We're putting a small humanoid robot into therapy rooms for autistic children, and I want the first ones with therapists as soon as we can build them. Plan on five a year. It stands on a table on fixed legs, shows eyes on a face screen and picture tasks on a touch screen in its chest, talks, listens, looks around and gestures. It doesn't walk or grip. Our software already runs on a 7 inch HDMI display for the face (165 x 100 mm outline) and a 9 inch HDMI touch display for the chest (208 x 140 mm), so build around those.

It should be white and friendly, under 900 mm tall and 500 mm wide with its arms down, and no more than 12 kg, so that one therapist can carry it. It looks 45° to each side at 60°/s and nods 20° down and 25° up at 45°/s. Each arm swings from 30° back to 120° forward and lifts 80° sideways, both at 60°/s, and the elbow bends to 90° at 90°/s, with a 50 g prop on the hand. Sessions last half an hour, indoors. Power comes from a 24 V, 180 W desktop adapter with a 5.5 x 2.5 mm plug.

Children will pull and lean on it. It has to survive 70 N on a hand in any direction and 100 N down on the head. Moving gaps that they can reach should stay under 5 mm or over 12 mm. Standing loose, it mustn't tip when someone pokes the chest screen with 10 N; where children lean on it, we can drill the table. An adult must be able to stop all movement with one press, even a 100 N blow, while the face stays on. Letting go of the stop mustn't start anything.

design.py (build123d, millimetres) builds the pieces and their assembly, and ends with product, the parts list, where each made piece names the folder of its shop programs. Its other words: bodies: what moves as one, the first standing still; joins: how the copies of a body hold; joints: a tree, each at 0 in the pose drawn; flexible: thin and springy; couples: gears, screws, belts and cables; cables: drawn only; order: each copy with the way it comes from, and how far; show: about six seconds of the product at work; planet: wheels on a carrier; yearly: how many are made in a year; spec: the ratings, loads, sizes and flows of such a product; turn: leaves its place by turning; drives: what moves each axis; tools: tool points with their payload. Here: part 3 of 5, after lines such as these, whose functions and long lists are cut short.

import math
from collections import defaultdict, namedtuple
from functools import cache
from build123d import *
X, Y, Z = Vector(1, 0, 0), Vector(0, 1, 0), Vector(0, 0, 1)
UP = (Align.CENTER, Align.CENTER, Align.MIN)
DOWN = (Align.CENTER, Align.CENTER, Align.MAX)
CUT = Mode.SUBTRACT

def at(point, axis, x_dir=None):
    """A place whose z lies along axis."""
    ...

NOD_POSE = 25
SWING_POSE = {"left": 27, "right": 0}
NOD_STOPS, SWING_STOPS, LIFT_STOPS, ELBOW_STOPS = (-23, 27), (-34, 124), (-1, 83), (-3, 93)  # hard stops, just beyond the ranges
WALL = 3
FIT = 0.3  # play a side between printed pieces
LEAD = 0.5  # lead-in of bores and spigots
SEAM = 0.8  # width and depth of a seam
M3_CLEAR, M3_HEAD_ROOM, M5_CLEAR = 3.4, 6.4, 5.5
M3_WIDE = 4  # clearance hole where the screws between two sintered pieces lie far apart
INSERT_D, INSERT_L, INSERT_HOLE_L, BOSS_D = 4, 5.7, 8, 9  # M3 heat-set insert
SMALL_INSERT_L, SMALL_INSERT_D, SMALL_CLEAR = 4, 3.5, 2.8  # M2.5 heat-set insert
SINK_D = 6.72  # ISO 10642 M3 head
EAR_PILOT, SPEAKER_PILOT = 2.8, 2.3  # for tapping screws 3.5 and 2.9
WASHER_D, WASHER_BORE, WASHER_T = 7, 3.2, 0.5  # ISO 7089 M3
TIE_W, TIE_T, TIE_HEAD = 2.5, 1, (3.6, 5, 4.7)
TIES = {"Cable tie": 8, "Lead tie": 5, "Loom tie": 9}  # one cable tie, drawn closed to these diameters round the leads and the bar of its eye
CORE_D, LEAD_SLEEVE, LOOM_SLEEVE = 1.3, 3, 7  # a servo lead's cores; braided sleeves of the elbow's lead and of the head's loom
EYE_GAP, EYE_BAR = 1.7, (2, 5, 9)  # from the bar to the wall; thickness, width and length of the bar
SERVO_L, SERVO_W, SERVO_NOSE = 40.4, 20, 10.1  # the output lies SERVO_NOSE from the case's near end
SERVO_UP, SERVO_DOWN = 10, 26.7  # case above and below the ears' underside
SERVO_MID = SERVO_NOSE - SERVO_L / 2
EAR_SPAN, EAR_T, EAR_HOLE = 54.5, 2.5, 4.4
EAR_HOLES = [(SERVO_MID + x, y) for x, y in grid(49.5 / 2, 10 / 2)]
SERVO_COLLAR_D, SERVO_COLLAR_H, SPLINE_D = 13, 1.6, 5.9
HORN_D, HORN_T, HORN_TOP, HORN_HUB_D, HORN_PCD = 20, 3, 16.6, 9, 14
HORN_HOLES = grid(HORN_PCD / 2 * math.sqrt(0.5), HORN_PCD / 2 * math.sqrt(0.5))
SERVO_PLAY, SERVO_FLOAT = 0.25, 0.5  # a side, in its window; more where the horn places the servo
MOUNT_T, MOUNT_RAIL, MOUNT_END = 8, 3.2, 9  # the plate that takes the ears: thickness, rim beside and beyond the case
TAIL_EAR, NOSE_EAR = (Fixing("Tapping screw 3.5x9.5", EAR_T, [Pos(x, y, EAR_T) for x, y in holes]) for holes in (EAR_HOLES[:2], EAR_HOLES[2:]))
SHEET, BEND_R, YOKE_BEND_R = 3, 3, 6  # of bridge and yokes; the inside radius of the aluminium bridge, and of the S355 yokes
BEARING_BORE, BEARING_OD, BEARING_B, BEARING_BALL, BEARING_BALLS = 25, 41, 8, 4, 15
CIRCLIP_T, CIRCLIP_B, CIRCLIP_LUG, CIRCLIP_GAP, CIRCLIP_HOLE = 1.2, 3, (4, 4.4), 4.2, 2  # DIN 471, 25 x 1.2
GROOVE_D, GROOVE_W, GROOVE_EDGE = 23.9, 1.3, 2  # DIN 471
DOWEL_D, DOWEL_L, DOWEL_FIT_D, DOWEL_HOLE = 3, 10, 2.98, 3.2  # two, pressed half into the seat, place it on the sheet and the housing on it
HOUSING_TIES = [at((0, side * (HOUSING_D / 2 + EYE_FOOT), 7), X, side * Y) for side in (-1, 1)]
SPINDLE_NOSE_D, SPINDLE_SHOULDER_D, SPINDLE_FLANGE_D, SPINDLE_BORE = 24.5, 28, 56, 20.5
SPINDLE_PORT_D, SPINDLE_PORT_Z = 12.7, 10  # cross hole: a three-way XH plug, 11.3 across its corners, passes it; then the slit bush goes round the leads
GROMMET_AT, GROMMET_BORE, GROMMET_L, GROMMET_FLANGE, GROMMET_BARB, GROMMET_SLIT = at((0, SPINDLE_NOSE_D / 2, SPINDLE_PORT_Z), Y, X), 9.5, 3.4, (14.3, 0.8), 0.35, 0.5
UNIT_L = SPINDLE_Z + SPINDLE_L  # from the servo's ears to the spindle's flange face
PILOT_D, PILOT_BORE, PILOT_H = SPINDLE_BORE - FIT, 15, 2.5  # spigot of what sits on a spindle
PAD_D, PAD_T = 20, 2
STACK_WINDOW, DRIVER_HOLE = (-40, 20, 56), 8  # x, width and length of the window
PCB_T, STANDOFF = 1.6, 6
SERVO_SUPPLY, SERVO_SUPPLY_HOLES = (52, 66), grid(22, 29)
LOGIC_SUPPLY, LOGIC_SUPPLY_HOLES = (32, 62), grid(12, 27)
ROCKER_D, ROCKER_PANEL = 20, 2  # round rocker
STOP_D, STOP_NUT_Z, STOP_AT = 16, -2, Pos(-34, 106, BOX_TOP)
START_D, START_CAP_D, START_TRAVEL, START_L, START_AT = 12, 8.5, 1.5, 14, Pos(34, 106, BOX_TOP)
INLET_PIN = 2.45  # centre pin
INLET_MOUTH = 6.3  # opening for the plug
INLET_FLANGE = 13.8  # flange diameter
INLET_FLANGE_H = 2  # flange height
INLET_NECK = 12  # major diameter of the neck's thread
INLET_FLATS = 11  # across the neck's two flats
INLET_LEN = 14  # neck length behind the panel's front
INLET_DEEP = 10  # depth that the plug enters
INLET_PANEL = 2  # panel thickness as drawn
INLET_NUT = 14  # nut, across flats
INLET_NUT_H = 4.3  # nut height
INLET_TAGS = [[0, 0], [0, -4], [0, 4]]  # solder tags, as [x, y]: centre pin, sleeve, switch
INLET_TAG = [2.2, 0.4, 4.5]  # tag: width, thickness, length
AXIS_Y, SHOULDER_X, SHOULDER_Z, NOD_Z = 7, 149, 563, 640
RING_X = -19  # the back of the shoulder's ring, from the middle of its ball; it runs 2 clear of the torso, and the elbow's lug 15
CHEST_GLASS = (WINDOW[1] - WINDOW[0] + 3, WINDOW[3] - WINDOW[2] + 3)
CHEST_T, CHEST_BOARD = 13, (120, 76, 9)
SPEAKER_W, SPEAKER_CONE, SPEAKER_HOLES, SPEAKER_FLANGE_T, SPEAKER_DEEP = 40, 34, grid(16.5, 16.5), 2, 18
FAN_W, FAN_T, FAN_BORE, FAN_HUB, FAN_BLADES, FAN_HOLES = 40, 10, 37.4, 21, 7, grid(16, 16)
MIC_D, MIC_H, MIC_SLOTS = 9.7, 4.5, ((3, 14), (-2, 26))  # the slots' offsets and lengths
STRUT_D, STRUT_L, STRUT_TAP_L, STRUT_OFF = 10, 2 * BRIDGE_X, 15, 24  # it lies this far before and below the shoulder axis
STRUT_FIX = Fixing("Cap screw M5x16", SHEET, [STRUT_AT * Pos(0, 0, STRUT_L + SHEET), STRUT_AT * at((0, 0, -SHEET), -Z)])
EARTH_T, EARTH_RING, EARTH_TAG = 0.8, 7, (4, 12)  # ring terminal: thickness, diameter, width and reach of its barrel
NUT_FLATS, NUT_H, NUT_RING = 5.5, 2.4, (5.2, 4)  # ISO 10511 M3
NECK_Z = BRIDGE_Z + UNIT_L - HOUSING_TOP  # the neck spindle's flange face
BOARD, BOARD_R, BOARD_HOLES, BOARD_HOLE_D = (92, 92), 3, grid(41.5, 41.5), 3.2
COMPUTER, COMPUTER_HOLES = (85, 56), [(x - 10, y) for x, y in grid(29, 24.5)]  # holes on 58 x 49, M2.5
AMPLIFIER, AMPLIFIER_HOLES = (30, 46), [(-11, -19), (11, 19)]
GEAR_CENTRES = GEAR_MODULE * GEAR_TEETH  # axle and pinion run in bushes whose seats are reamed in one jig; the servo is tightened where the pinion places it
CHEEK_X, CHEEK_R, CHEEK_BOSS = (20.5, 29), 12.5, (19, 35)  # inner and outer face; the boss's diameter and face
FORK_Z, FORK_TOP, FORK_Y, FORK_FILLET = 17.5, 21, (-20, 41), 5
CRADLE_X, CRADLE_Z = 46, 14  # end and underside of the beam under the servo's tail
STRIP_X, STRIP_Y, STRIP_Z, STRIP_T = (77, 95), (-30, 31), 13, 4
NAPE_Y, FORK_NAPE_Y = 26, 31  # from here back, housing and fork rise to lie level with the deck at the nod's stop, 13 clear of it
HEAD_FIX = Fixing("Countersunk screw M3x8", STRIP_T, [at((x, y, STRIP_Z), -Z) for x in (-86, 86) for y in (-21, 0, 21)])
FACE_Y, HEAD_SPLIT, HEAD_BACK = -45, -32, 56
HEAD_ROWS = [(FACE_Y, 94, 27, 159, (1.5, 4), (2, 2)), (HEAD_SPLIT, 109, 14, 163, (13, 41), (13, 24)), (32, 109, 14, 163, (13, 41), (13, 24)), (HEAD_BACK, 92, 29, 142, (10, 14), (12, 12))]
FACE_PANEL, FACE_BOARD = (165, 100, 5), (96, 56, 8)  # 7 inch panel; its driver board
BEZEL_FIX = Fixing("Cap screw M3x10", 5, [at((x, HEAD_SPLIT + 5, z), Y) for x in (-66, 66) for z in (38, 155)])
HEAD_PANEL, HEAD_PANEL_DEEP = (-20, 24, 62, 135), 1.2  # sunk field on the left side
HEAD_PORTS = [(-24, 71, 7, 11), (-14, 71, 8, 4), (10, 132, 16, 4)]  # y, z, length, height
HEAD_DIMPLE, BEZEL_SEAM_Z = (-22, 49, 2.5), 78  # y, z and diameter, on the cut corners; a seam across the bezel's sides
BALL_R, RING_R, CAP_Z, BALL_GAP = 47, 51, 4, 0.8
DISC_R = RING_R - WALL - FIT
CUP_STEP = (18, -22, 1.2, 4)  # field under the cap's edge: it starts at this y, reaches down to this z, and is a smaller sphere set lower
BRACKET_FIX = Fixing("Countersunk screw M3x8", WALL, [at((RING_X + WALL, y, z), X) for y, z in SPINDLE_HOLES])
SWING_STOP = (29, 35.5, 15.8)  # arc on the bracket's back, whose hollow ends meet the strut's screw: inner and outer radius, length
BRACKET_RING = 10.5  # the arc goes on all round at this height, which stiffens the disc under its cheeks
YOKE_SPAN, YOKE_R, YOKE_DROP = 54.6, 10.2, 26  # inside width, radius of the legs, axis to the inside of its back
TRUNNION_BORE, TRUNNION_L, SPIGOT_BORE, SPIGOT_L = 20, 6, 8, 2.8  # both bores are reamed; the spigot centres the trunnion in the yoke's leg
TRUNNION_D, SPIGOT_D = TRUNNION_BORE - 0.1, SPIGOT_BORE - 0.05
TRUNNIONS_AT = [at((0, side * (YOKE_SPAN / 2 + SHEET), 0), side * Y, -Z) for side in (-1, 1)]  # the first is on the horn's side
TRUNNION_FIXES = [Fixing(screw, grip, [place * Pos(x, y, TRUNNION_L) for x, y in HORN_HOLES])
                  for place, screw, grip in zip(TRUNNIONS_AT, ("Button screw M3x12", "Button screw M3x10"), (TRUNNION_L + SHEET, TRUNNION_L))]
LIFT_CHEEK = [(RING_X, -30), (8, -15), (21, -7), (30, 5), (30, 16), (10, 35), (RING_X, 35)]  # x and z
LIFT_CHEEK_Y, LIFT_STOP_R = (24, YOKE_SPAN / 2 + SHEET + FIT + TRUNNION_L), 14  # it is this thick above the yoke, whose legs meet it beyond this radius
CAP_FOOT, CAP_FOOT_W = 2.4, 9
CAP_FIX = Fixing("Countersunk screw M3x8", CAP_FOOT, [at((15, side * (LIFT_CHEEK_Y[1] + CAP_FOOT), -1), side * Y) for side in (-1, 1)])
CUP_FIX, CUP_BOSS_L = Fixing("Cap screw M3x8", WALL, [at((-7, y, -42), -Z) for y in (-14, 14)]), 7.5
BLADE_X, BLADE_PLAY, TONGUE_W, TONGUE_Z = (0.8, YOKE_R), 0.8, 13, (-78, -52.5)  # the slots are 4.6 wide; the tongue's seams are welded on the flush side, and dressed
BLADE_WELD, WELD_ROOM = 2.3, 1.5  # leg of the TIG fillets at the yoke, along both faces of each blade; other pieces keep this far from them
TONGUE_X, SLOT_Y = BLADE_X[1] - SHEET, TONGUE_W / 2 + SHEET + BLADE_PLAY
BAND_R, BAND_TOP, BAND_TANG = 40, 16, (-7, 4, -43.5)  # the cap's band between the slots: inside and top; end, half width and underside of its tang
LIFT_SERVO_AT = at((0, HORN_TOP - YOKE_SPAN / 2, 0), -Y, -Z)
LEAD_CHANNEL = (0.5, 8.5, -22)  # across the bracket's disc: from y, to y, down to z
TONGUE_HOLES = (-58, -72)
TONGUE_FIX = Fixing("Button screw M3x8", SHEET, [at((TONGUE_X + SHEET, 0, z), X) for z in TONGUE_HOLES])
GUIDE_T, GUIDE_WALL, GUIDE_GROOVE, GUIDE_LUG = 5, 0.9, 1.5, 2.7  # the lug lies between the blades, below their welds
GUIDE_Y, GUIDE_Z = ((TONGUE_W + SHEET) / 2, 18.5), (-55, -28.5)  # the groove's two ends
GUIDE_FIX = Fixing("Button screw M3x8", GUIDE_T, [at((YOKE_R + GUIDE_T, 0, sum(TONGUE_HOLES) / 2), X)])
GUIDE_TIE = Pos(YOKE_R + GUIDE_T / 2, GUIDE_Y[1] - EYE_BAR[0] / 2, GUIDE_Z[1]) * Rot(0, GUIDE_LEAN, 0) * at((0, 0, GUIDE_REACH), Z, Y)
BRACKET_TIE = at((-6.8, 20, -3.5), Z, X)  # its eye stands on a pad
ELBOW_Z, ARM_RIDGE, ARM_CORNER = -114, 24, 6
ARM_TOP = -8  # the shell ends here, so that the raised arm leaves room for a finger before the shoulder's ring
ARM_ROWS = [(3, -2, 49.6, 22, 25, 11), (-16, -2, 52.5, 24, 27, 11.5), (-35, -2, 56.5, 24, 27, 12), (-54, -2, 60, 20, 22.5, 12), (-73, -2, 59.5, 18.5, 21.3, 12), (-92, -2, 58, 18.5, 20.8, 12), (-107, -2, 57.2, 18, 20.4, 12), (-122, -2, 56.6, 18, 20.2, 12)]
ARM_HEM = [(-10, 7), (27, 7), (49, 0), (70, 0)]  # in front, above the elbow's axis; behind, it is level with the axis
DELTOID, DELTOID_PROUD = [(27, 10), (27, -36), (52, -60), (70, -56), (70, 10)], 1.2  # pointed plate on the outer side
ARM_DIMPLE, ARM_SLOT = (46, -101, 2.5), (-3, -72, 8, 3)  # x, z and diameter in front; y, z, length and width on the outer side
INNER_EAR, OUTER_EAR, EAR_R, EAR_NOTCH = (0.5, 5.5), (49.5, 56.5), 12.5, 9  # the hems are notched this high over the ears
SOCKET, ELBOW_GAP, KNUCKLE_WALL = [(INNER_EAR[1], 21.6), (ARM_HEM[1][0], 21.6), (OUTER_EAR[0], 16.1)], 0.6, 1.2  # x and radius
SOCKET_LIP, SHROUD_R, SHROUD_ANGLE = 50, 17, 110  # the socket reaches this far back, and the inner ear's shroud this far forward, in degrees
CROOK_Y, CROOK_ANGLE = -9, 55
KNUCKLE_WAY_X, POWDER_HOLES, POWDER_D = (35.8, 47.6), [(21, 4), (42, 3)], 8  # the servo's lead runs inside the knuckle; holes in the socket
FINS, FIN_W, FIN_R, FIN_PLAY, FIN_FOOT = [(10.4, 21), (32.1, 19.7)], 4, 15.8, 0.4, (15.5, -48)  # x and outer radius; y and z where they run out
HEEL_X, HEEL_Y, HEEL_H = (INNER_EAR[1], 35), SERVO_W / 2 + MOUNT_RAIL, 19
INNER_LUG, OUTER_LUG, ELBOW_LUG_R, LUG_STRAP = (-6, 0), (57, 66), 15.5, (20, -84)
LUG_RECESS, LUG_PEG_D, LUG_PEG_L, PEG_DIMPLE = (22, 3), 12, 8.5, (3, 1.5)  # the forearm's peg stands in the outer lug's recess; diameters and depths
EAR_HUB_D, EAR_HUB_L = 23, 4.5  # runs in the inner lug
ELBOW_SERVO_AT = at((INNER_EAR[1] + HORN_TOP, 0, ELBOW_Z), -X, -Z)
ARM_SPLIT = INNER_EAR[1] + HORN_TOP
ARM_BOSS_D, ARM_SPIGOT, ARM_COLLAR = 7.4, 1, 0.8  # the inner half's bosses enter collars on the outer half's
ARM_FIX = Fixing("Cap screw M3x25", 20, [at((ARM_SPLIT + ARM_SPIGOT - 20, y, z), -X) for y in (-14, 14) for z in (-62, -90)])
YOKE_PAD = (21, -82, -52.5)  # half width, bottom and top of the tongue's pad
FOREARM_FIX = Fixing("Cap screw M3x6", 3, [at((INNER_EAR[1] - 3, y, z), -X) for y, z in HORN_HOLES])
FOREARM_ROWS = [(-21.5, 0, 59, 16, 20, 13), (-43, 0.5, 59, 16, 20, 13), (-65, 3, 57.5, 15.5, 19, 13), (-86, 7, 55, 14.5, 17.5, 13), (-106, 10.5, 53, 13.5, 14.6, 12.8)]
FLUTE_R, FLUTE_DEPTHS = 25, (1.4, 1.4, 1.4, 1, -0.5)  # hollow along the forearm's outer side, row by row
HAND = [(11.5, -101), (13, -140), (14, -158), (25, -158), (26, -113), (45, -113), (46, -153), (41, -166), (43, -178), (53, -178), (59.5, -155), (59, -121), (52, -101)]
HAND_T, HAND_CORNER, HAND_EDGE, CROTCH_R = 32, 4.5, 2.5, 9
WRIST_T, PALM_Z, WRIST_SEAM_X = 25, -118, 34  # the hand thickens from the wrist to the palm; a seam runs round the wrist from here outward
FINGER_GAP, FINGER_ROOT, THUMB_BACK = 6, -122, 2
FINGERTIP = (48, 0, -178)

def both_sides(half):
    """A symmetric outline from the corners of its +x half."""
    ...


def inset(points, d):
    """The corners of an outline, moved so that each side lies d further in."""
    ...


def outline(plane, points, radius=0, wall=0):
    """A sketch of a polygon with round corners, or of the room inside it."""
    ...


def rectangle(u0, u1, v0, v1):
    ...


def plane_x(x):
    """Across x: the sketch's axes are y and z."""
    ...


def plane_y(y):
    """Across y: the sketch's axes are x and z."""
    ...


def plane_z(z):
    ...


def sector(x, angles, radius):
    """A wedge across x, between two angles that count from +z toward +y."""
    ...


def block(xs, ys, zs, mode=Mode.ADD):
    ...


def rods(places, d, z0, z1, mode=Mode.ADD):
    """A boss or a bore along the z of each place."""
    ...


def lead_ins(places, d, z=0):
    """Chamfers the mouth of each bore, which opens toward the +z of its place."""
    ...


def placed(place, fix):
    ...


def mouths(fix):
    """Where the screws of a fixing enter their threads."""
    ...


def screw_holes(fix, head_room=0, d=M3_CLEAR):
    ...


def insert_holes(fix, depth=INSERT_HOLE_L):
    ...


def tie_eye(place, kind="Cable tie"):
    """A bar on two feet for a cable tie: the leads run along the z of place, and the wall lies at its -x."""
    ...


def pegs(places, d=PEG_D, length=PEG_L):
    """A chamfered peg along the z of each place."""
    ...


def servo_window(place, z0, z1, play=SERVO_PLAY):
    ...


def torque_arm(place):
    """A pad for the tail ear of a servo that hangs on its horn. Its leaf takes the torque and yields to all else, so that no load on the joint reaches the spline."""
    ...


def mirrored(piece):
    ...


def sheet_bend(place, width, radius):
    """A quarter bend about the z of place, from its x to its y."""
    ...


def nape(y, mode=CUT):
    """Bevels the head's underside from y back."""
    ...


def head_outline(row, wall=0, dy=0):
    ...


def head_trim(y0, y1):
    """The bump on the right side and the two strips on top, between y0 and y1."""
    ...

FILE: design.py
def make_head_housing():
    side, floor = HEAD_ROWS[1][1], STRIP_Z + STRIP_T
    with BuildPart() as housing:
        loft([head_outline(row) for row in HEAD_ROWS[1:]], ruled=True)
        with BuildPart(mode=CUT):  # seam behind the bezel
            extrude(head_outline(HEAD_ROWS[1], -1), SEAM, Y)
            extrude(head_outline(HEAD_ROWS[1], SEAM), SEAM, Y, mode=CUT)
        head_trim(HEAD_SPLIT, HEAD_BACK)
        with BuildPart(mode=CUT):
            loft([*(head_outline(row, WALL) for row in HEAD_ROWS[1:3]), head_outline(HEAD_ROWS[3], WALL / 2, -WALL)], ruled=True)
            nape(NAPE_Y - 2 * WALL)
        block((-STRIP_X[0] - FIT, STRIP_X[0] + FIT), (HEAD_SPLIT, STRIP_Y[1] + 0.5), (0, FORK_TOP + WALL), CUT)  # the fork fills this opening
        block((-CHEEK_X[1] - 0.5, CRADLE_X + 0.5), (0, FORK_Y[1] + 0.5), (0, GEAR_CENTRES), CUT)
        nape(NAPE_Y)
        with BuildPart():  # wells for the bezel's screws, and ledges that rest on the fork
            rods(mouths(BEZEL_FIX), BOSS_D + 2, 0, HEAD_BACK - HEAD_SPLIT)
            for way in (-1, 1):
                block((way * (STRIP_X[0] + 1), way * side), (STRIP_Y[0] + 2, STRIP_Y[1] + 1), (floor - 1, floor + INSERT_HOLE_L + 1))
            loft([head_outline(row, WALL / 3) for row in HEAD_ROWS[1:]], ruled=True, mode=Mode.INTERSECT)
        for way in (-1, 1):
            block((way * (STRIP_X[0] - 1), way * (STRIP_X[1] + FIT)), (STRIP_Y[0] - FIT, STRIP_Y[1] + FIT), (0, floor), CUT)
        insert_holes(HEAD_FIX)
        screw_holes(BEZEL_FIX, head_room=HEAD_BACK - HEAD_SPLIT, d=M3_WIDE)
        y, z, d = HEAD_DIMPLE
        rods([at((0, y, z), way * X) for way in (-1, 1)], d, side - 3.5, side, CUT)
        y0, y1, z0, z1 = HEAD_PANEL
        block((side - HEAD_PANEL_DEEP, side), (y0, y1), (z0, z1), CUT)
        for y, z, length, height in HEAD_PORTS:
            block((side - WALL - 1, side), (y - length / 2, y + length / 2), (z - height / 2, z + height / 2), CUT)
    return housing.part


# ================================================================ shoulder
@cache
def make_shoulder_bracket():
    y0, y1, z = LEAD_CHANNEL
    inner, outer, length = SWING_STOP
    back, room = at((RING_X, 0, 0), X), YOKE_SPAN / 2 + SHEET + FIT
    reach = 180 - (SWING_STOPS[1] - SWING_STOPS[0]) / 2  # from the arc's middle to the screw's
    with BuildPart() as bracket:
        for side in (-1, 1):
            extrude(outline(plane_y(side * LIFT_CHEEK_Y[0]), LIFT_CHEEK), LIFT_CHEEK_Y[1] - LIFT_CHEEK_Y[0], side * Y)
        with BuildPart(mode=CUT):  # the yoke swings here, up to its stop
            with Locations(Rot(0, -LIFT_STOPS[1], 0) * Pos(YOKE_R, 0, 0)):
                Box(2 * BALL_R, 2 * room, 2 * BALL_R, align=(Align.MAX, Align.CENTER, Align.CENTER))
            rods([at((0, 0, 0), Y)], 2 * LIFT_STOP_R, -room, room)
        torque_arm(LIFT_SERVO_AT)
        rods(placed(LIFT_SERVO_AT, TAIL_EAR).seats, DRIVER_HOLE, 0, BALL_R, CUT)
        Sphere(BALL_R - WALL - 2 * FIT, mode=Mode.INTERSECT)
        rods([back], 2 * DISC_R, 0, WALL)
        pegs([at((RING_X, 0, 0), -X)], PILOT_D, PILOT_H)  # centres it in the spindle
        rods([back], PILOT_BORE, -PILOT_H, WALL, CUT)
        block((RING_X, RING_X + WALL), (y0, y1), (z, 0), CUT)
        with BuildPart():
            rods([back], 2 * outer, 0, -length)
            extrude(sector(RING_X, (3 - reach, reach - 3), 2 * outer), length, -X, mode=Mode.INTERSECT)
            rods([Rot(way * reach, 0, 0) * at((RING_X, 0, math.hypot(STRUT_OFF, STRUT_OFF)), X) for way in (-1, 1)], SCREWS[STRUT_FIX.screw][3], 0, -length, CUT)
            rods([back], 2 * outer, 0, -BRACKET_RING)
            rods([back], 2 * inner, 0, -length, CUT)
        rods(TRUNNIONS_AT, TRUNNION_BORE, 0, TRUNNION_L + FIT, CUT)  # H7
        lead_ins(TRUNNIONS_AT, TRUNNION_BORE, TRUNNION_L + FIT)
        screw_holes(BRACKET_FIX)
        rods(BRACKET_FIX.seats, DRIVER_HOLE, 0, BALL_R, CUT)
        insert_holes(CAP_FIX, TRUNNION_L)
        for seat in mouths(CUP_FIX):
            x, y, z = seat.position
            block((RING_X, x + BOSS_D / 2), (y - BOSS_D / 2, y + BOSS_D / 2), (z, z + CUP_BOSS_L))
        block((RING_X, x + BOSS_D / 2), (BOSS_D / 2 - y, y - BOSS_D / 2), (FIT - BAND_R, z + CUP_BOSS_L))  # ledge over the tang of the cap's band
        insert_holes(CUP_FIX, CUP_BOSS_L)
        x, y, z = BRACKET_TIE.position
        block((RING_X + 1, x - TIES["Lead tie"] / 2 - EYE_GAP), (y - EYE_BAR[1] / 2, y + EYE_BAR[1] / 2), (z - EYE_BAR[2] / 2, z + EYE_BAR[2] / 2))
        add(tie_eye(BRACKET_TIE, "Lead tie"))
    return bracket.part


def trunnion_profile():
    """Radius and height of the trunnion, from its spigot's end to its outer face; the yoke's leg lies at z = 0."""
    spigot, r = SPIGOT_D / 2, TRUNNION_D / 2
    return [(spigot - LEAD, -SPIGOT_L), (spigot, LEAD - SPIGOT_L), (spigot, 0), (r - FIT, 0), (r, FIT), (r, TRUNNION_L)]


@cache
def make_trunnion():
    with BuildPart() as trunnion:
        revolve(outline(Plane.XZ, [(0, -SPIGOT_L), *trunnion_profile(), (0, TRUNNION_L)]), Axis.Z)
        rods([Pos(x, y) for x, y in HORN_HOLES], M3_CLEAR, 0, TRUNNION_L, CUT)
    return trunnion.part


def shoulder_ball(z0, z1):
    """The part of the hollow ball and its ring between two heights."""
    inner, seat = BALL_R - WALL, RING_X + WALL
    with BuildSketch() as wall:
        with BuildLine():
            Polyline((0, inner), (seat, inner), (seat, DISC_R + FIT), (RING_X, DISC_R + FIT), (RING_X, RING_R), (-1.5, RING_R), (0, RING_R - 1.5), (0, BALL_R))
            RadiusArc((0, BALL_R), (BALL_R, 0), BALL_R)
            Line((BALL_R, 0), (inner, 0))
            RadiusArc((inner, 0), (0, inner), -inner)
        make_face()
    revolve(wall.sketch, Axis.X)
    block((RING_X, BALL_R), (-RING_R, RING_R), (z0, z1), Mode.INTERSECT)


def blade_path(y0, y1, guide=0):
    """Cuts what a blade sweeps from stop to stop, between y0 and y1."""
    edges = BLADE_X[0], BLADE_X[1] + guide + 2 * BLADE_PLAY
    ends = [[Rot(0, -stop, 0) * Pos(x, 0, -r) for r in (YOKE_DROP, 2 * BALL_R)] for x, stop in zip(edges, LIFT_STOPS)]
    corners = [(place.position.X, place.position.Z) for place in ends[0] + ends[1][::-1]]
    extrude(outline(plane_y(y0), corners), y1 - y0, Y, mode=CUT)


@cache
def make_shoulder_cap():
    half, edge, (tang_x, tang_y, tang_z) = TONGUE_W / 2 - BLADE_PLAY, CAP_Z + SEAM / 2, BAND_TANG
    with BuildPart() as cap:
        shoulder_ball(edge, RING_R)
        with BuildPart():  # the band runs down between the blades
            Sphere(BALL_R)
            block((BLADE_X[0], BALL_R), (-half, half), (-BALL_R, BAND_TOP), Mode.INTERSECT)
            Sphere(BAND_R, mode=CUT)
        block((tang_x, WALL), (-tang_y, tang_y), (tang_z, -BAND_R))
        blade_path(-SLOT_Y, -half)
        blade_path(half, SLOT_Y, GUIDE_T)
        with BuildPart():  # two feet reach down behind the cup, on the bracket's cheeks
            rods(CAP_FIX.seats, CAP_FOOT_W, 0, -CAP_FOOT)
            for seat, mouth in zip(CAP_FIX.seats, mouths(CAP_FIX)):
                x, y, z = seat.position
                block((x - CAP_FOOT_W / 2, x + CAP_FOOT_W / 2), (y, mouth.position.Y), (z, BALL_R))
                block((x - CAP_FOOT_W / 2, x + CAP_FOOT_W / 2), (y, 2 * y), (edge, BALL_R))
            Sphere(BALL_R - WALL / 2, mode=Mode.INTERSECT)
        screw_holes(CAP_FIX)
    return cap.part


@cache
def make_shoulder_cup():
    y, z, smaller, lower = CUP_STEP
    half = BOSS_D / 2 - FIT
    with BuildPart() as cup:
        shoulder_ball(-RING_R, CAP_Z - SEAM / 2)
        for seat in CUP_FIX.seats:  # the screws' seats stand on the ring all round their counterbores
            sx, sy, sz = seat.position
            block((RING_X + WALL, sx + half), (sy - half, sy + half), (sz - WALL, sz + CUP_FIX.grip))
        screw_holes(CUP_FIX, head_room=RING_R - BALL_R + 2 * WALL)
        blade_path(-SLOT_Y, SLOT_Y)  # the cap's band fills its middle, and its lower end stops the lift
        with BuildPart(mode=CUT):  # the cap's edge stands over a shallow step in front and behind
            with Locations(at((0, 0, 0), X)):
                Sphere(BALL_R + 1)
            with Locations(at((0, 0, -lower), X)):
                Sphere(BALL_R - smaller, mode=CUT)
            block((0.5, BALL_R), (-RING_R, RING_R), (z, CAP_Z), Mode.INTERSECT)
            block((0, BALL_R), (-y, y), (-RING_R, RING_R), CUT)
    return cup.part


def yoke_leg_flat():
    """One leg down to its bend, about the lift axis."""
    with BuildSketch() as flat:
        Circle(YOKE_R)
        Rectangle(2 * YOKE_R, YOKE_DROP - YOKE_BEND_R, align=(Align.CENTER, Align.MAX))
    return flat.sketch


def yoke_back_flat():
    """The back between the legs' bends."""
    with BuildSketch() as flat:
        Rectangle(2 * YOKE_R, YOKE_SPAN - 2 * YOKE_BEND_R)
    return flat.sketch


@cache
def make_yoke():
    with BuildPart() as yoke:
        extrude(Pos(0, 0, -YOKE_DROP) * yoke_back_flat(), SHEET, -Z)
        for side in (-1, 1):
            sheet_bend(at((0, side * (YOKE_SPAN / 2 - YOKE_BEND_R), YOKE_BEND_R - YOKE_DROP), -side * X, side * Y), 2 * YOKE_R, YOKE_BEND_R)
            extrude(plane_y(side * YOKE_SPAN / 2) * yoke_leg_flat(), SHEET, side * Y)
        screw_holes(TRUNNION_FIXES[0])
        rods(mouths(TRUNNION_FIXES[1]), 3, 0, -SHEET, CUT)  # M3
        rods(TRUNNIONS_AT, SPIGOT_BORE, 0, -SHEET, CUT)  # H7
    return yoke.part


def blade_flat():
    """About the lift axis; y is up."""
    with BuildSketch() as flat:
        add(outline(Plane.XY, rectangle(*BLADE_X, TONGUE_Z[0], -YOKE_DROP - SHEET)))
        fillet(flat.vertices().group_by(Axis.Y)[0].sort_by(Axis.X)[0], 2)
    return flat.sketch


@cache
def make_yoke_blade():
    with BuildPart() as blade:
        extrude(blade_flat(), SHEET, Z)
    return blade.part


def tongue_flat():
    """About the lift axis; y is up."""
    with BuildSketch() as flat:
        add(outline(Plane.XY, rectangle(-TONGUE_W / 2, TONGUE_W / 2, *TONGUE_Z)))
        with Locations(*((0, z) for z in TONGUE_HOLES)):
            Circle(M3_CLEAR / 2, mode=CUT)
    return flat.sketch


@cache
def make_yoke_tongue():
    with BuildPart() as tongue:
        extrude(tongue_flat(), SHEET, Z)
        rods([Pos(0, sum(TONGUE_HOLES) / 2)], 3, 0, SHEET, CUT)  # M3
    return tongue.part


def guide_path():
    """The y and z of the groove's lower end, and of its S at every 45 degrees."""
    (y0, y1), (z0, z1) = GUIDE_Y, GUIDE_Z
    r = (y1 - y0) / 2
    k = r * math.sqrt(0.5)
    return [(y0, z0), (y0, z1 - 2 * r), (y0 + r - k, z1 - 2 * r + k), (y0 + r, z1 - r), (y0 + r + k, z1 - k), (y1, z1)]


def guide_strip(width):
    path = guide_path()
    with BuildSketch(plane_x(YOKE_R)) as strip:
        with BuildLine():
            Line(*path[:2])
            ThreePointArc(*path[1:4])
            ThreePointArc(*path[3:])
        trace(line_width=width)
    return strip.sketch


@cache
def make_lead_guide():
    y, middle = GUIDE_Y[0], sum(GUIDE_Y) / 2
    wall, screw_z, lug = y - GUIDE_GROOVE / 2, sum(TONGUE_HOLES) / 2, -YOKE_DROP - SHEET - BLADE_WELD - WELD_ROOM
    half, eye = TONGUE_W / 2 - FIT, GUIDE_TIE.position
    inner = half - GUIDE_LUG
    with BuildPart() as guide:
        extrude(guide_strip(GUIDE_GROOVE + 2 * GUIDE_WALL), GUIDE_T, X)
        plate = (YOKE_R, YOKE_R + GUIDE_T)
        block(plate, (inner, middle), (lug - GUIDE_LUG, eye.Z + EYE_BAR[2] / 2))
        block(plate, (inner, wall), (screw_z, TONGUE_Z[1] + 1))
        block(plate, (0, wall), (screw_z - WASHER_D / 2, screw_z + WASHER_D / 2))
        rods(GUIDE_FIX.seats, WASHER_D, 0, -GUIDE_T)
        block((YOKE_R - GUIDE_T, YOKE_R + GUIDE_T), (-half, half), (lug - GUIDE_LUG, lug))
        add(tie_eye(GUIDE_TIE, "Lead tie"))
        extrude(guide_strip(GUIDE_GROOVE), GUIDE_T - GUIDE_WALL, X, mode=CUT)
        screw_holes(GUIDE_FIX)
    return guide.part


# ================================================================ arm
def arm_outline(row, wall=0):
    z, x0, x1, a, h, b = row
    ridge = ARM_RIDGE + max(x0, 0) / 2
    return outline(plane_z(z), [(x0, -a), (ridge, -h), (x1, -b), (x1, b), (ridge, h), (x0, a)], ARM_CORNER, wall)


def below_hem(y=0):
    """What lies below the front hem, about the elbow's axis."""
    return outline(plane_y(y), [*ARM_HEM, (ARM_HEM[-1][0], -60), (ARM_HEM[0][0], -60)])


def elbow_opening():
    """The room below both hems, about the elbow's axis."""
    with BuildPart() as opening:
        extrude(below_hem(), 40, -Y)
        block((ARM_HEM[0][0], ARM_HEM[-1][0]), (0, 40), (-60, 0))
    return opening.part


def socket_outline(gap=0):
    """The section of the forearm's socket below the elbow's axis, or of what lies a gap inside it."""
    (x0, r0), (x1, r1), (x2, r2) = SOCKET
    return outline(plane_y(0), [(x0 + gap, 0), (x0 + gap, gap - r0), (x1, gap - r1), (x2 - gap, gap - r2), (x2 - gap, 0)])


@cache
def upper_arm_shell():
    """Both halves in one: a socket that slides over the shoulder ball, open at the elbow."""
    down, elbow = Pos(0, 0, ELBOW_Z), at((0, 0, ELBOW_Z), X)
    with BuildPart() as shell:
        loft([arm_outline(row) for row in ARM_ROWS])
        with BuildPart():
            loft([arm_outline(row, -DELTOID_PROUD) for row in ARM_ROWS])
            extrude(outline(plane_y(-40), DELTOID), 80, Y, mode=Mode.INTERSECT)
        with BuildPart(mode=CUT):
            loft([arm_outline(row, WALL - 0.5) for row in ARM_ROWS])
            for side in (-1, 1):
                heel = [(side * HEEL_Y, -HEEL_H), (side * HEEL_Y, HEEL_H), (side * 2 * HEEL_Y, 3 * HEEL_H), (side * 2 * HEEL_Y, -HEEL_H)]
                extrude(down * outline(plane_x(HEEL_X[0]), heel), HEEL_X[1] - HEEL_X[0], X, mode=CUT)
        with BuildPart():  # the back hem swells to lie flush with the knuckle
            revolve(down * socket_outline(ELBOW_GAP), Axis(down.position, X))
            block((0, OUTER_EAR[0]), (HEEL_Y + 0.5, 40), (ELBOW_Z - 1, 0), Mode.INTERSECT)
        x, z, d = ARM_DIMPLE
        rods([at((x, 0, z), -Y)], d, 0, 40, CUT)
        y, z, length, width = ARM_SLOT
        extrude(outline(plane_x(ARM_ROWS[4][2] - 1), rectangle(y - width / 2, y + width / 2, z - length / 2, z + length / 2), 1), WALL, X, mode=CUT)
        add(down * elbow_opening(), mode=CUT)
        for x0, x1 in (INNER_LUG, OUTER_LUG):
            with BuildPart() as lug:
                rods([elbow], 2 * ELBOW_LUG_R, x0, x1)
                fillet(lug.edges().group_by(Axis.X)[0 if x0 < 0 else -1], 2)
            root, face = (x1 + 0.3, x0 + 1) if x0 < 0 else (x0 - 1, x1 - 4)
            strap = [(root, ELBOW_Z), (face, ELBOW_Z), (face, LUG_STRAP[1] - 14), (root + math.copysign(1.5, face - root), LUG_STRAP[1]), (root, LUG_STRAP[1])]
            extrude(outline(plane_y(-LUG_STRAP[0] / 2), strap), LUG_STRAP[0], Y)
        for xs, r in (((INNER_LUG[1], INNER_EAR[1] + ELBOW_GAP), SHROUD_R), ((OUTER_EAR[0] - ELBOW_GAP, OUTER_LUG[0]), EAR_R)):  # the forearm's ears turn here
            rods([elbow], 2 * r + 1, *xs, CUT)
            block(xs, (-40, 40), (ELBOW_Z - r, ELBOW_Z + EAR_NOTCH), CUT)
        with Locations(at((0, 0, 0), X)):
            Sphere(BALL_R + BALL_GAP, mode=CUT)
        rods([at((0, 0, 0), X)], 2 * (RING_R + 1), RING_X, 1, CUT)
        block((0, 80), (-40, 40), (ARM_TOP, BALL_R), CUT)
    return shell.part


@cache
def make_left_arm_inner():
    with BuildPart() as inner:
        add(upper_arm_shell())
        block((-20, ARM_SPLIT), (-40, 40), (-140, 10), Mode.INTERSECT)
        half, bottom, top = YOKE_PAD
        with BuildPart():
            block((-0.5, TONGUE_X), (-half, half), (bottom, top))
            rods(ARM_FIX.seats, BOSS_D, 2.5 + ARM_SPIGOT, -WALL / 2)  # wall round the counterbores
            for side in (-1, 1):  # the blades straddle the pad
                block((BLADE_X[0] - FIT, TONGUE_X), (side * (TONGUE_W / 2 - FIT), side * (TONGUE_W / 2 + SHEET + FIT)), (TONGUE_Z[0] - FIT, top), CUT)
            rods(ARM_FIX.seats, ARM_BOSS_D, 2.5 + ARM_SPIGOT, -ARM_FIX.grip)
            loft([arm_outline(row, WALL / 3) for row in ARM_ROWS], mode=Mode.INTERSECT)
        screw_holes(ARM_FIX, head_room=6)
        insert_holes(TONGUE_FIX, 7.2)
        rods(mouths(GUIDE_FIX), M3_CLEAR, -SHEET, -SHEET - 1.5, CUT)  # room for the screw's tip
        mouth = at((INNER_LUG[1], 0, ELBOW_Z), X)
        rods([mouth], EAR_HUB_D + 2 * FIT, 0, -EAR_HUB_L, CUT)
        lead_ins([mouth], EAR_HUB_D + 2 * FIT)
    return inner.part


@cache
def make_left_arm_outer():
    elbow = at((0, 0, ELBOW_Z), X)
    with BuildPart() as outer:
        add(upper_arm_shell())
        block((ARM_SPLIT, 80), (-40, 40), (-140, 10), Mode.INTERSECT)
        rods(mouths(ARM_FIX), ARM_BOSS_D + 2 * (FIT + ARM_COLLAR), ARM_SPIGOT, -INSERT_HOLE_L - 1)
        servo_window(ELBOW_SERVO_AT, -SERVO_DOWN, 0, SERVO_FLOAT)
        torque_arm(ELBOW_SERVO_AT)
        rods(mouths(ARM_FIX), ARM_BOSS_D + 2 * FIT, 0, ARM_SPIGOT, CUT)
        insert_holes(ARM_FIX)
        rods([elbow], 2 * (EAR_R + FIT), ARM_SPLIT, OUTER_EAR[0], CUT)  # the outer ear slides in along the axis
        rods([elbow], LUG_PEG_D + 2 * FIT, *OUTER_LUG, CUT)
        lead_ins([at((OUTER_LUG[0], 0, ELBOW_Z), -X)], LUG_PEG_D + 2 * FIT)
        rods([elbow], LUG_RECESS[0], OUTER_LUG[1] - LUG_RECESS[1], OUTER_LUG[1], CUT)
    return outer.part


@cache
def make_left_knuckle():
    axis, drive = at((0, 0, 0), X), Pos(0, 0, -ELBOW_Z) * ELBOW_SERVO_AT
    half, nose = SERVO_W / 2 + SERVO_PLAY, placed(drive, NOSE_EAR)
    ear_x, screw_y, screw_z = nose.seats[0].position

    def pocket(x0, x1, half, floor, radius):
        extrude(outline(plane_x(x0), rectangle(-half, half, floor, SERVO_L), radius), x1 - x0, X, mode=CUT)

    with BuildPart() as knuckle:
        revolve(socket_outline(ELBOW_GAP), Axis.X)
        add(Pos(0, 0, -ELBOW_GAP) * elbow_opening(), mode=Mode.INTERSECT)
        pocket(0, OUTER_EAR[0], half, -SERVO_NOSE - SERVO_PLAY, 1)
        pocket(ear_x - 0.5, ARM_SPLIT, half, -SERVO_MID - EAR_SPAN / 2 - SERVO_PLAY, 1.6)
        pocket(0, ear_x, abs(screw_y) + WASHER_D / 2, screw_z - WASHER_D / 2, WASHER_D / 2)  # screws and driver pass here
        rods([axis], HORN_D + 2 * ELBOW_GAP, 0, ARM_SPLIT - SERVO_UP, CUT)
        with BuildPart(mode=CUT):  # the lead runs round the servo's corner and up its back
            revolve(socket_outline(ELBOW_GAP + KNUCKLE_WALL), Axis.X)
            block(KNUCKLE_WAY_X, (-2 * CORE_D, SERVO_W), (-SERVO_W, 0), Mode.INTERSECT)
        for x, r in FINS:
            revolve(outline(plane_y(0), inset(rectangle(x - FIN_W / 2, x + FIN_W / 2, FIN_R, 2 * r), -FIN_PLAY)), Axis.X, mode=CUT)
        rods(mouths(nose), EAR_PILOT, 0, -MOUNT_T - 1, CUT)
    return knuckle.part


def flute(row, depth):
    z, _, side, *_ = row
    with BuildSketch(plane_z(z)) as section:
        with Locations((side + FLUTE_R - depth, 0)):
            Circle(FLUTE_R)
    return section.sketch


@cache
def make_left_forearm():
    top, peg = FOREARM_ROWS[0][0], at((OUTER_EAR[1], 0, 0), X)
    crook = Plane(Pos(0, CROOK_Y, top) * Rot(CROOK_ANGLE, 0, 0))
    with BuildPart() as forearm:
        loft([arm_outline(row) for row in FOREARM_ROWS])
        with BuildPart():  # the socket's bed
            extrude(arm_outline(FOREARM_ROWS[0]), -top, Z)
            extrude(sector(INNER_EAR[1], (180 - SOCKET_LIP, 270), 50), OUTER_EAR[1] - INNER_EAR[1], X, mode=Mode.INTERSECT)
        with BuildPart(mode=CUT):
            loft([arm_outline(row, WALL) for row in FOREARM_ROWS[:-1]])
            for roof in (plane_z(top), crook):
                split(bisect_by=roof.offset(-WALL), keep=Keep.BOTTOM)
        for xs in (INNER_EAR, OUTER_EAR):
            block(xs, (1 - EAR_R, EAR_R - 1), (top - EAR_R, 0))
        split(bisect_by=crook, keep=Keep.BOTTOM)
        revolve(socket_outline(), Axis.X, 90, mode=CUT)
        extrude(socket_outline(), SERVO_W, -Y, mode=CUT)
        rods([Pos(x, y) for x, y in POWDER_HOLES], POWDER_D, top - WALL, 0, CUT)
        with BuildPart():  # the fins end where they meet the hems
            for x, r in FINS:
                extrude(outline(plane_x(x), [(CROOK_Y, 0), (r, 0), (r, top), FIN_FOOT, (CROOK_Y, top - WALL / 2)]), FIN_W / 2, both=True)
            rods([at((0, 0, 0), X)], 2 * FIN_R, 0, OUTER_EAR[0], CUT)
            split(bisect_by=Plane(Rot(ELBOW_STOPS[0], 0, 0)), keep=Keep.BOTTOM)
            extrude(Rot(ELBOW_STOPS[1], 0, 0) * below_hem(), 60, both=True, mode=Mode.INTERSECT)
        loft([flute(row, depth) for row, depth in zip(FOREARM_ROWS, FLUTE_DEPTHS)], mode=CUT)
        with BuildPart() as hand:
            with BuildSketch(plane_y(HAND_T / 2)) as profile:
                add(outline(Plane.XY, HAND))
                crotch = profile.vertices().filter_by(lambda v: abs(v.Y - HAND[4][1]) < 0.1)
                fillet(crotch, CROTCH_R)
                fillet([v for v in profile.vertices() if any(math.dist((v.X, v.Y), p) < 0.1 for p in HAND[1:-1])], HAND_CORNER)
            extrude(amount=HAND_T, dir=-Y)
            fillet(hand.edges().filter_by(Plane.XZ).filter_by(lambda e: e.center().Z < HAND[0][1] - 1), HAND_EDGE)
            with BuildSketch(plane_x(HAND[4][0] + 10)):  # two fingers
                with Locations((0, FINGER_ROOT - 40)):
                    SlotOverall(80, FINGER_GAP, rotation=90)
            extrude(amount=40, mode=CUT)
            extrude(outline(plane_x(0), rectangle(THUMB_BACK, 40, -200, HAND[4][1] - 2), 12), HAND[4][0] + 8, X, mode=CUT)  # the thumb faces the front finger
            taper = [(WRIST_T / 2, HAND[0][1]), (HAND_T / 2 + 0.2, PALM_Z), (HAND_T / 2 + 0.2, FINGERTIP[2] - 1)]
            extrude(outline(plane_x(0), both_sides(taper)), 2 * FINGERTIP[0], X, mode=Mode.INTERSECT)
        with BuildPart(mode=CUT):
            wrist = FOREARM_ROWS[-1]
            block((WRIST_SEAM_X, OUTER_LUG[1]), (-HAND_T, HAND_T), (wrist[0] - SEAM / 2, wrist[0] + SEAM / 2))
            extrude(arm_outline(wrist, SEAM), SEAM, both=True, mode=CUT)
        for xs in (INNER_EAR, OUTER_EAR):
            rods([at((0, 0, 0), X)], 2 * EAR_R, *xs)
        revolve(outline(plane_y(0), rectangle(*INNER_EAR, -SHROUD_R, 0)), Axis((0, 0, 0), -X), SHROUD_ANGLE)
        pegs([at((INNER_EAR[0], 0, 0), -X)], EAR_HUB_D, EAR_HUB_L)
        pegs([peg], LUG_PEG_D, LUG_PEG_L)
        rods([peg], PEG_DIMPLE[0], LUG_PEG_L - PEG_DIMPLE[1], LUG_PEG_L, CUT)
        screw_holes(FOREARM_FIX, head_room=2 * EAR_HUB_L)
    return forearm.part


def make_right_arm_inner():
    return mirrored(make_left_arm_inner())


def make_right_arm_outer():
    return mirrored(make_left_arm_outer())


def make_right_knuckle():
    return mirrored(make_left_knuckle())


def make_right_forearm():
    return mirrored(make_left_forearm())


# ================================================================ bought parts
# Screws: standard, thread, length, head diameter and height, key
SCREWS = {
    "Cap screw M2.5x6": ("ISO4762", 2.5, 6, 4.5, 2.5, 2),
    **{f"Cap screw M3x{n}": ("ISO4762", 3, n, 5.5, 3, 2.5) for n in (6, 8, 10, 12, 16, 25)},
    "Cap screw M5x16": ("ISO4762", 5, 16, 8.5, 5, 4),
    **{f"Button screw M3x{n}": ("ISO7380", 3, n, 5.7, 1.65, 2) for n in (6, 8, 10, 12)},
    "Button screw M4x6": ("ISO7380", 4, 6, 7.6, 2.2, 2.5),
    "Button screw M5x12": ("ISO7380", 5, 12, 9.5, 2.75, 3),
    "Button screw M5x16": ("ISO7380", 5, 16, 9.5, 2.75, 3),
    **{f"Countersunk screw M3x{n}": ("ISO10642", 3, n, SINK_D, 1.86, 2) for n in (8, 10)},
    "Tapping screw 3.5x9.5": ("TAPPING", 3.5, 9.5, 6.6, 2.9, 2),
    "Tapping screw 2.9x9.5": ("TAPPING", 2.9, 9.5, 5.5, 2.4, 1.6),
}


@cache
def make_screw(name):
    standard, d, length, head, high, key = SCREWS[name]
    r, rim = d / 2, head / 2
    tip = [(0, -length), (0.1 * d, -length), (r, 0.8 * d - length)] if standard == "TAPPING" else [(0, -length), (r - 0.3, -length), (r, 0.3 - length)]
    crown = {"ISO4762": [(r, 0), (rim, 0), (rim, high - 0.3), (rim - 0.3, high), (0, high)],
             "ISO10642": [(r, -high), (rim, 0), (0, 0)]}.get(standard, [(r, 0), (rim, 0), (rim, 0.25 * high), (0.8 * rim, 0.7 * high), (0.45 * rim, high), (0, high)])
    with BuildPart() as screw:
        revolve(outline(Plane.XZ, tip + crown), Axis.Z)
        with BuildSketch(plane_z(crown[-1][1])):
            RegularPolygon(key / 2, 6, major_radius=False)
        extrude(amount=-0.6 * high, mode=CUT)
    return screw.part


@cache
def make_insert(thread, d, length):
    with BuildPart() as insert:
        Cylinder(d / 2, length, align=DOWN)
        Cylinder(thread / 2, length, align=DOWN, mode=CUT)
    return insert.part


@cache
def make_bush(size):
    """As pressed in: it is sold with its interference"""
    with BuildPart() as bush:
        rods([Pos()], size.outside, size.flange_t - size.length, 0)
        chamfer(bush.edges().group_by(Axis.Z)[0], 0.3)
        Cylinder(size.flange / 2, size.flange_t, align=UP)
        Hole(size.bore / 2 + 0.025)  # E10
    return bush.part


@cache
def make_circlip():
    (wide, high), r = CIRCLIP_LUG, GROOVE_D / 2
    lugs = [(side * (CIRCLIP_GAP + wide) / 2, CIRCLIP_HOLE - r - high + 0.6) for side in (-1, 1)]
    with BuildPart() as clip:
        with BuildSketch():
            with Locations((0, 0.2 * CIRCLIP_B)):
                Circle(r + 0.8 * CIRCLIP_B)
            with Locations(*lugs):
                Rectangle(wide, 2 * high)
            Circle(r + high, mode=Mode.INTERSECT)
            Circle(r, mode=CUT)
            Rectangle(CIRCLIP_GAP, r + high, align=(Align.CENTER, Align.MAX), mode=CUT)
            with Locations(*lugs):
                Circle(CIRCLIP_HOLE / 2, mode=CUT)
        extrude(amount=CIRCLIP_T)
    return clip.part


@cache
def make_dowel():
    with BuildPart() as dowel:
        Cylinder(DOWEL_D / 2, DOWEL_L, align=UP)
        chamfer(dowel.edges().filter_by(GeomType.CIRCLE), 0.3)
    return dowel.part


@cache
def make_washer():
    with BuildPart() as washer:
        Cylinder(WASHER_D / 2, WASHER_T, align=UP)
        Hole(WASHER_BORE / 2)
    return washer.part


def make_lock_nut():
    with BuildPart() as nut:
        with BuildSketch():
            RegularPolygon(NUT_FLATS / 2, 6, major_radius=False)
        extrude(amount=NUT_H)
        rods([Pos()], NUT_RING[0], 0, NUT_RING[1])
        Hole(3 / 2)  # M3
    return nut.part

@cache
def make_cable_tie(kind):
    r = TIES[kind] / 2
    with BuildPart() as tie:
        Cylinder(r + TIE_T, TIE_W)
        with Locations((r, 0, 0)):
            Box(*TIE_HEAD, align=(Align.MIN, Align.CENTER, Align.CENTER))
        Hole(r)
    return tie.part


@cache
def make_grommet():
    r, wall = SPINDLE_PORT_D / 2, (SPINDLE_NOSE_D - SPINDLE_BORE) / 2 + 0.2
    with BuildPart() as grommet:
        Cylinder(r, GROMMET_L, align=DOWN)
        extrude(outline(plane_x(-1), both_sides([(r - 0.2, -GROMMET_L), (r + GROMMET_BARB, -wall)])), 2, X)  # two barbs catch behind the wall
        Cylinder(GROMMET_FLANGE[0] / 2, GROMMET_FLANGE[1], align=UP)
        Hole(GROMMET_BORE / 2)
        block((0, 2 * r), (-GROMMET_SLIT / 2, GROMMET_SLIT / 2), (-GROMMET_L, GROMMET_L), CUT)
    return grommet.part


def make_ring_terminal():
    width, reach = EARTH_TAG
    with BuildPart() as terminal:
        Cylinder(EARTH_RING / 2, EARTH_T, align=UP)
        block((0, reach), (-width / 2, width / 2), (0, EARTH_T))
        rods([at((0, 0, width / 2 + 0.2), X)], width, reach / 2, reach)
        Hole(BOARD_HOLE_D / 2)
    return terminal.part


@cache
def make_rubber_pad():
    with BuildPart() as pad:
        Cone(0.42 * PAD_D, PAD_D / 2, PAD_T, align=DOWN)
    return pad.part


@cache
def make_servo_case():
    with BuildPart() as case:
        with BuildSketch(plane_z(-SERVO_DOWN)):
            with Locations((SERVO_MID, 0)):
                RectangleRounded(SERVO_L, SERVO_W, 1)
        extrude(amount=SERVO_DOWN + SERVO_UP)
        with BuildSketch():
            with Locations((SERVO_MID, 0)):
                RectangleRounded(EAR_SPAN, SERVO_W, 1.6)
            with Locations(*EAR_HOLES):
                Circle(EAR_HOLE / 2, mode=CUT)
        extrude(amount=EAR_T)
        with BuildSketch(plane_z(SERVO_UP)):  # collar and gear cover
            Circle(SERVO_COLLAR_D / 2)
            with Locations((-8, 0)):
                Circle(5)
        extrude(amount=SERVO_COLLAR_H)
        rods([Pos()], SPLINE_D + 0.1, SERVO_UP - 4, SERVO_UP + SERVO_COLLAR_H, CUT)
    return case.part


@cache
def make_servo_output():
    """The spline with its disc horn."""
    with BuildPart() as output:
        rods([Pos()], SPLINE_D, SERVO_UP - 3.9, HORN_TOP)
        rods([Pos()], HORN_HUB_D, SERVO_UP + SERVO_COLLAR_H + 0.3, HORN_TOP)
        rods([Pos()], HORN_D, HORN_TOP - HORN_T, HORN_TOP)
        rods([Pos(x, y) for x, y in HORN_HOLES], 3, HORN_TOP - HORN_T, HORN_TOP, CUT)  # M3
        with BuildSketch(plane_z(HORN_TOP)):
            RegularPolygon(1, 6, major_radius=False)
        extrude(amount=-1.5, mode=CUT)
    return output.part


def bearing_ring(bore, outer):
    with BuildPart() as ring:
        with BuildSketch(Plane.XZ) as section:
            with Locations(((bore + outer) / 4, BEARING_B / 2)):
                Rectangle((outer - bore) / 2, BEARING_B)
            chamfer(section.vertices(), 0.3)
            with Locations(((BEARING_BORE + BEARING_OD) / 4, BEARING_B / 2)):
                Circle(0.52 * BEARING_BALL, mode=CUT)
        revolve(axis=Axis.Z)
    return ring.part


@cache
def make_bearing_outer_ring():
    return bearing_ring((BEARING_BORE + BEARING_OD) / 2 + 0.6 * BEARING_BALL, BEARING_OD)


@cache
def make_bearing_inner_ring():
    return bearing_ring(BEARING_BORE, (BEARING_BORE + BEARING_OD) / 2 - 0.6 * BEARING_BALL)


@cache
def make_bearing_balls():
    pitch = (BEARING_BORE + BEARING_OD) / 4
    with BuildPart() as balls:
        with BuildSketch(Plane.XZ):  # cage
            with Locations((pitch, BEARING_B / 2 + 0.2 * BEARING_BALL)):
                Rectangle(0.35 * BEARING_BALL, 0.8 * BEARING_BALL)
        revolve(axis=Axis.Z)
        with Locations((0, 0, BEARING_B / 2)):
            with PolarLocations(pitch, BEARING_BALLS):
                Sphere(BEARING_BALL / 2)
    return balls.part


def display(width, height, thick, board):
    """Glass at z = 0, driver board and its sockets behind."""
    with BuildPart() as unit:
        Box(width, height, thick, align=UP)
        with Locations((0, 0, thick)):
            Box(*board[:2], 3, align=UP)
            with Locations((-25, -board[1] / 2 + 8), (0, -board[1] / 2 + 8), (25, -board[1] / 2 + 8)):
                Box(15, 11, board[2], align=UP)
    return unit.part


def make_face_display():
    return display(*FACE_PANEL, FACE_BOARD)


def make_chest_display():
    return display(*CHEST_GLASS, CHEST_T, CHEST_BOARD)


def module(size, holes, hole_d, parts):
    """A bought circuit board; parts are x, y, length, width and height of what stands on it, as plain blocks"""
    with BuildPart() as unit:
        with BuildSketch():
            RectangleRounded(*size, 3)
            with Locations(*holes):
                Circle(hole_d / 2, mode=CUT)
        extrude(amount=PCB_T)
        for x, y, *box in parts:
            with Locations((x, y, PCB_T)):
                Box(*box, align=UP)
    return unit.part


def make_computer():
    ports = [(34, 18, 21, 16, 13.5), (36, -1, 17, 13, 16), (36, -19, 17, 13, 16), (-31, -25, 9, 7, 3.2), (-16.5, -25, 7, 7, 3), (-3, -25, 7, 7, 3), (11.5, -22, 7, 13, 6)]
    fins = [(-13 + 3 * k, 4, 1.2, 15, 10) for k in range(-2, 3)]
    return module(COMPUTER, COMPUTER_HOLES, SMALL_CLEAR, [*ports, (-10, 24.5, 51, 5, 8.5), (-13, 4, 15, 15, 4), *fins, (3, 4, 10, 14, 1.2)])


def make_amplifier():
    return module(AMPLIFIER, AMPLIFIER_HOLES, SMALL_CLEAR, [(-4, 18, 18, 7, 8), (4, -18, 18, 7, 6), (0, 0, 10, 12, 2), (-10, 0, 6, 16, 7)])


def make_servo_supply():
    fins = [(side * (15 + 3 * k), 0, 1.2, 40, 20) for side in (-1, 1) for k in range(4)]
    return module(SERVO_SUPPLY, SERVO_SUPPLY_HOLES, BOARD_HOLE_D, [(0, -27, 20, 10, 12), (0, 27, 20, 10, 12), (0, 0, 22, 22, 16), (0, 16, 22, 8, 14), (0, -16, 22, 8, 14), *fins])


def make_logic_supply():
    return module(LOGIC_SUPPLY, LOGIC_SUPPLY_HOLES, BOARD_HOLE_D, [(0, -26, 11, 8, 10), (0, 26, 11, 8, 10), (0, 0, 14, 14, 9), (0, 14, 20, 8, 11), (0, -14, 20, 8, 11)])


@cache
def make_speaker():
    """The flange's front lies at z = 0, the magnet behind it."""
    with BuildPart() as speaker:
        with BuildSketch():
            RectangleRounded(SPEAKER_W, SPEAKER_W, 3.5)
            with Locations(*SPEAKER_HOLES):
                Circle(1.6, mode=CUT)
        extrude(amount=SPEAKER_FLANGE_T)
        with Locations((0, 0, SPEAKER_FLANGE_T)):
            Cone(SPEAKER_CONE / 2 + 1, 14, 8, align=UP)
        rods([Pos()], 30, SPEAKER_FLANGE_T + 8, SPEAKER_FLANGE_T + SPEAKER_DEEP)
        Cone(SPEAKER_CONE / 2 - 1, 5, 6, align=UP, mode=CUT)
        with Locations((0, -16, SPEAKER_FLANGE_T + 7)):
            Box(10, 5, 2, align=UP)  # terminals
    return speaker.part


def make_microphone():
    with BuildPart() as capsule:
        Cylinder(MIC_D / 2, MIC_H, align=DOWN)
        Cylinder(0.6, 0.5, align=DOWN, mode=CUT)
    return capsule.part


def make_fan_frame():
    with BuildPart() as frame:
        with BuildSketch():
            RectangleRounded(FAN_W, FAN_W, 3.4)
            Circle(FAN_BORE / 2, mode=CUT)
            with Locations(*FAN_HOLES):
                Circle(1.75, mode=CUT)
        extrude(amount=FAN_T)
        with BuildSketch():  # motor base on three struts
            Circle(FAN_HUB / 2)
            with PolarLocations(14, 3, -90):
                Rectangle(10.5, 3.8)
        extrude(amount=2)
    return frame.part


def make_fan_rotor():
    with BuildPart() as rotor:
        rods([Pos()], FAN_HUB, 2.1, FAN_T - 0.5)
        with Locations((0, 0, 6)):
            with PolarLocations(13.8, FAN_BLADES):
                Box(8, 8.5, 0.8, rotation=(38, 0, 0))
    return rotor.part


def make_stop_body():
    with BuildPart() as body:
        Cylinder(10, 5, align=UP)
        fillet(body.edges().group_by(Axis.Z)[-1], 1.2)
        Cylinder(STOP_D / 2, 9.5, align=DOWN)
        rods([Pos()], 13.4, 0, 5, CUT)
    return body.part


def make_stop_head():
    with BuildPart() as head:
        rods([Pos()], 30, 13, 27)
        fillet(head.edges().group_by(Axis.Z)[-1], 7)
        rods([Pos()], 13.2, 4.2, 13)
    return head.part


def make_stop_nut():
    with BuildPart() as nut:
        with Locations((0, 0, STOP_NUT_Z)):
            Cylinder(10, 4, align=DOWN)
            with PolarLocations(10, 12):
                Cylinder(1, 4, align=DOWN, mode=CUT)
            Cylinder(STOP_D / 2, 4, align=DOWN, mode=CUT)
    return nut.part


def make_stop_contacts():
    with BuildPart() as contacts:
        block((-10, 10), (-10, 10), (-15.5, -9.5))
        block((-8.8, 8.8), (-8.9, 8.9), (-28, -15.5))
        with Locations((-4.4, 0, -28), (4.4, 0, -28)):
            Box(2.8, 0.5, 6, align=DOWN)
    return contacts.part


def make_start_body():
    with BuildPart() as body:
        Cylinder(START_D / 2 + 1, 3, align=UP)  # the ring stands round the cap, so that a palm doesn't press it
        chamfer(body.edges().group_by(Axis.Z)[-1], 0.8)
        Cylinder(START_D / 2, START_L, align=DOWN)
        rods([Pos()], START_CAP_D + 0.2, -3, 3, CUT)
        with Locations((-2.5, 0, -START_L), (2.5, 0, -START_L)):
            Box(0.5, 2, 5, align=DOWN)
    return body.part


def make_start_cap():
    with BuildPart() as cap:
        rods([Pos()], START_CAP_D, START_TRAVEL - 3, 2.5)
        fillet(cap.edges().group_by(Axis.Z)[-1], 0.8)
    return cap.part


def make_start_nut():
    with BuildPart() as nut:
        with BuildSketch(plane_z(-WALL)):
            RegularPolygon(START_D / 2 + 1, 6, major_radius=False)
            Circle(START_D / 2, mode=CUT)
        extrude(amount=-2.5)
    return nut.part


def make_inlet_body():
    with BuildPart() as body:
        Cylinder(INLET_NECK / 2, INLET_LEN, align=(Align.CENTER, Align.CENTER, Align.MAX))
        Box(INLET_NECK, INLET_FLATS, 2 * INLET_LEN, mode=Mode.INTERSECT)  # two flats keep it from turning
        Cylinder(INLET_FLANGE / 2, INLET_FLANGE_H, align=(Align.CENTER, Align.CENTER, Align.MIN))
        chamfer(body.edges().group_by(Axis.Z)[-1], 0.5)
        with Locations((0, 0, INLET_FLANGE_H)):
            Cylinder(INLET_MOUTH / 2, INLET_DEEP, align=(Align.CENTER, Align.CENTER, Align.MAX), mode=Mode.SUBTRACT)
    return body.part


def make_inlet_metal():
    wide, thick, long = INLET_TAG
    with BuildPart() as metal:
        with Locations((0, 0, INLET_FLANGE_H - INLET_DEEP)):
            Cylinder(INLET_PIN / 2, INLET_DEEP - 1, align=(Align.CENTER, Align.CENTER, Align.MIN))
        fillet(metal.edges().group_by(Axis.Z)[-1], 0.3 * INLET_PIN)
        for x, y in INLET_TAGS:
            with Locations((x, y, -INLET_LEN - long / 2)):
                Box(wide, thick, long)
            with Locations(Location((x, y, -INLET_LEN - 0.65 * long), (90, 0, 0))):
                Cylinder(0.28 * wide, 2, mode=Mode.SUBTRACT)  # wire eye
    return metal.part


def make_inlet_nut():
    with BuildPart() as nut:
        with BuildSketch(Plane.XY.offset(-INLET_PANEL)):
            RegularPolygon(INLET_NUT / 2, 6, major_radius=False, rotation=30)
            Circle(INLET_NECK / 2 + 0.02, mode=Mode.SUBTRACT)
        extrude(amount=-INLET_NUT_H)
    return nut.part


def make_power_switch():
    r = ROCKER_D / 2 - 0.15
    with BuildPart() as switch:
        Cylinder(11.5, 2, align=UP)
        fillet(switch.edges().group_by(Axis.Z)[-1], 1)
        Cylinder(r, 14, align=DOWN)
        wings = both_sides([(r - 0.5, -13), (r + 0.6, -ROCKER_PANEL - 0.6), (r + 0.15, -ROCKER_PANEL), (r - 0.5, -ROCKER_PANEL)])
        extrude(outline(plane_y(-1.5), wings), 3, Y)
        with Locations(Location((0, 0, 1.8), (10, 0, 0))):
            Cylinder(8.3, 4)
        with Locations((0, -3.5, -14), (0, 3.5, -14)):
            Box(4.8, 0.8, 8, align=DOWN)
    return switch.part


# ================================================================ where every copy goes, and in which order
PLACES, BODIES, JOINS, ORDER = defaultdict(list), {"body": []}, [], []
SIDES = {"left": 1, "right": -1}
NECK = Pos(0, AXIS_Y, NOD_Z)
HEAD = NECK * Rot(-NOD_POSE, 0, 0)
ARM = {side: Pos(sign * SHOULDER_X, AXIS_Y, SHOULDER_Z) * Rot(-SWING_POSE[side], 0, 0) for side, sign in SIDES.items()}
OUTWARD = {"left": ARM["left"], "right": ARM["right"] * Rot(0, 0, 180)}  # for what both arms share
SWING_SERVO_AT = {side: at((sign * (SHOULDER_X + RING_X - UNIT_L), AXIS_Y, SHOULDER_Z), sign * X, Z) for side, sign in SIDES.items()}
TURN_SERVO_AT = at((0, AXIS_Y, NECK_Z - UNIT_L), Z, -Y)
SHOULDER_TIES = {side: SWING_SERVO_AT[side] * HOUSING_TIES[sign < 0] for side, sign in SIDES.items()}  # the eye at the back


def point(place, p=(0, 0, 0)):
    return [round(v, 3) for v in (place * Pos(*p)).position]


def direction(place, v=Z):
    return [round(c, 5) for c in (place * Pos(v)).position - place.position]
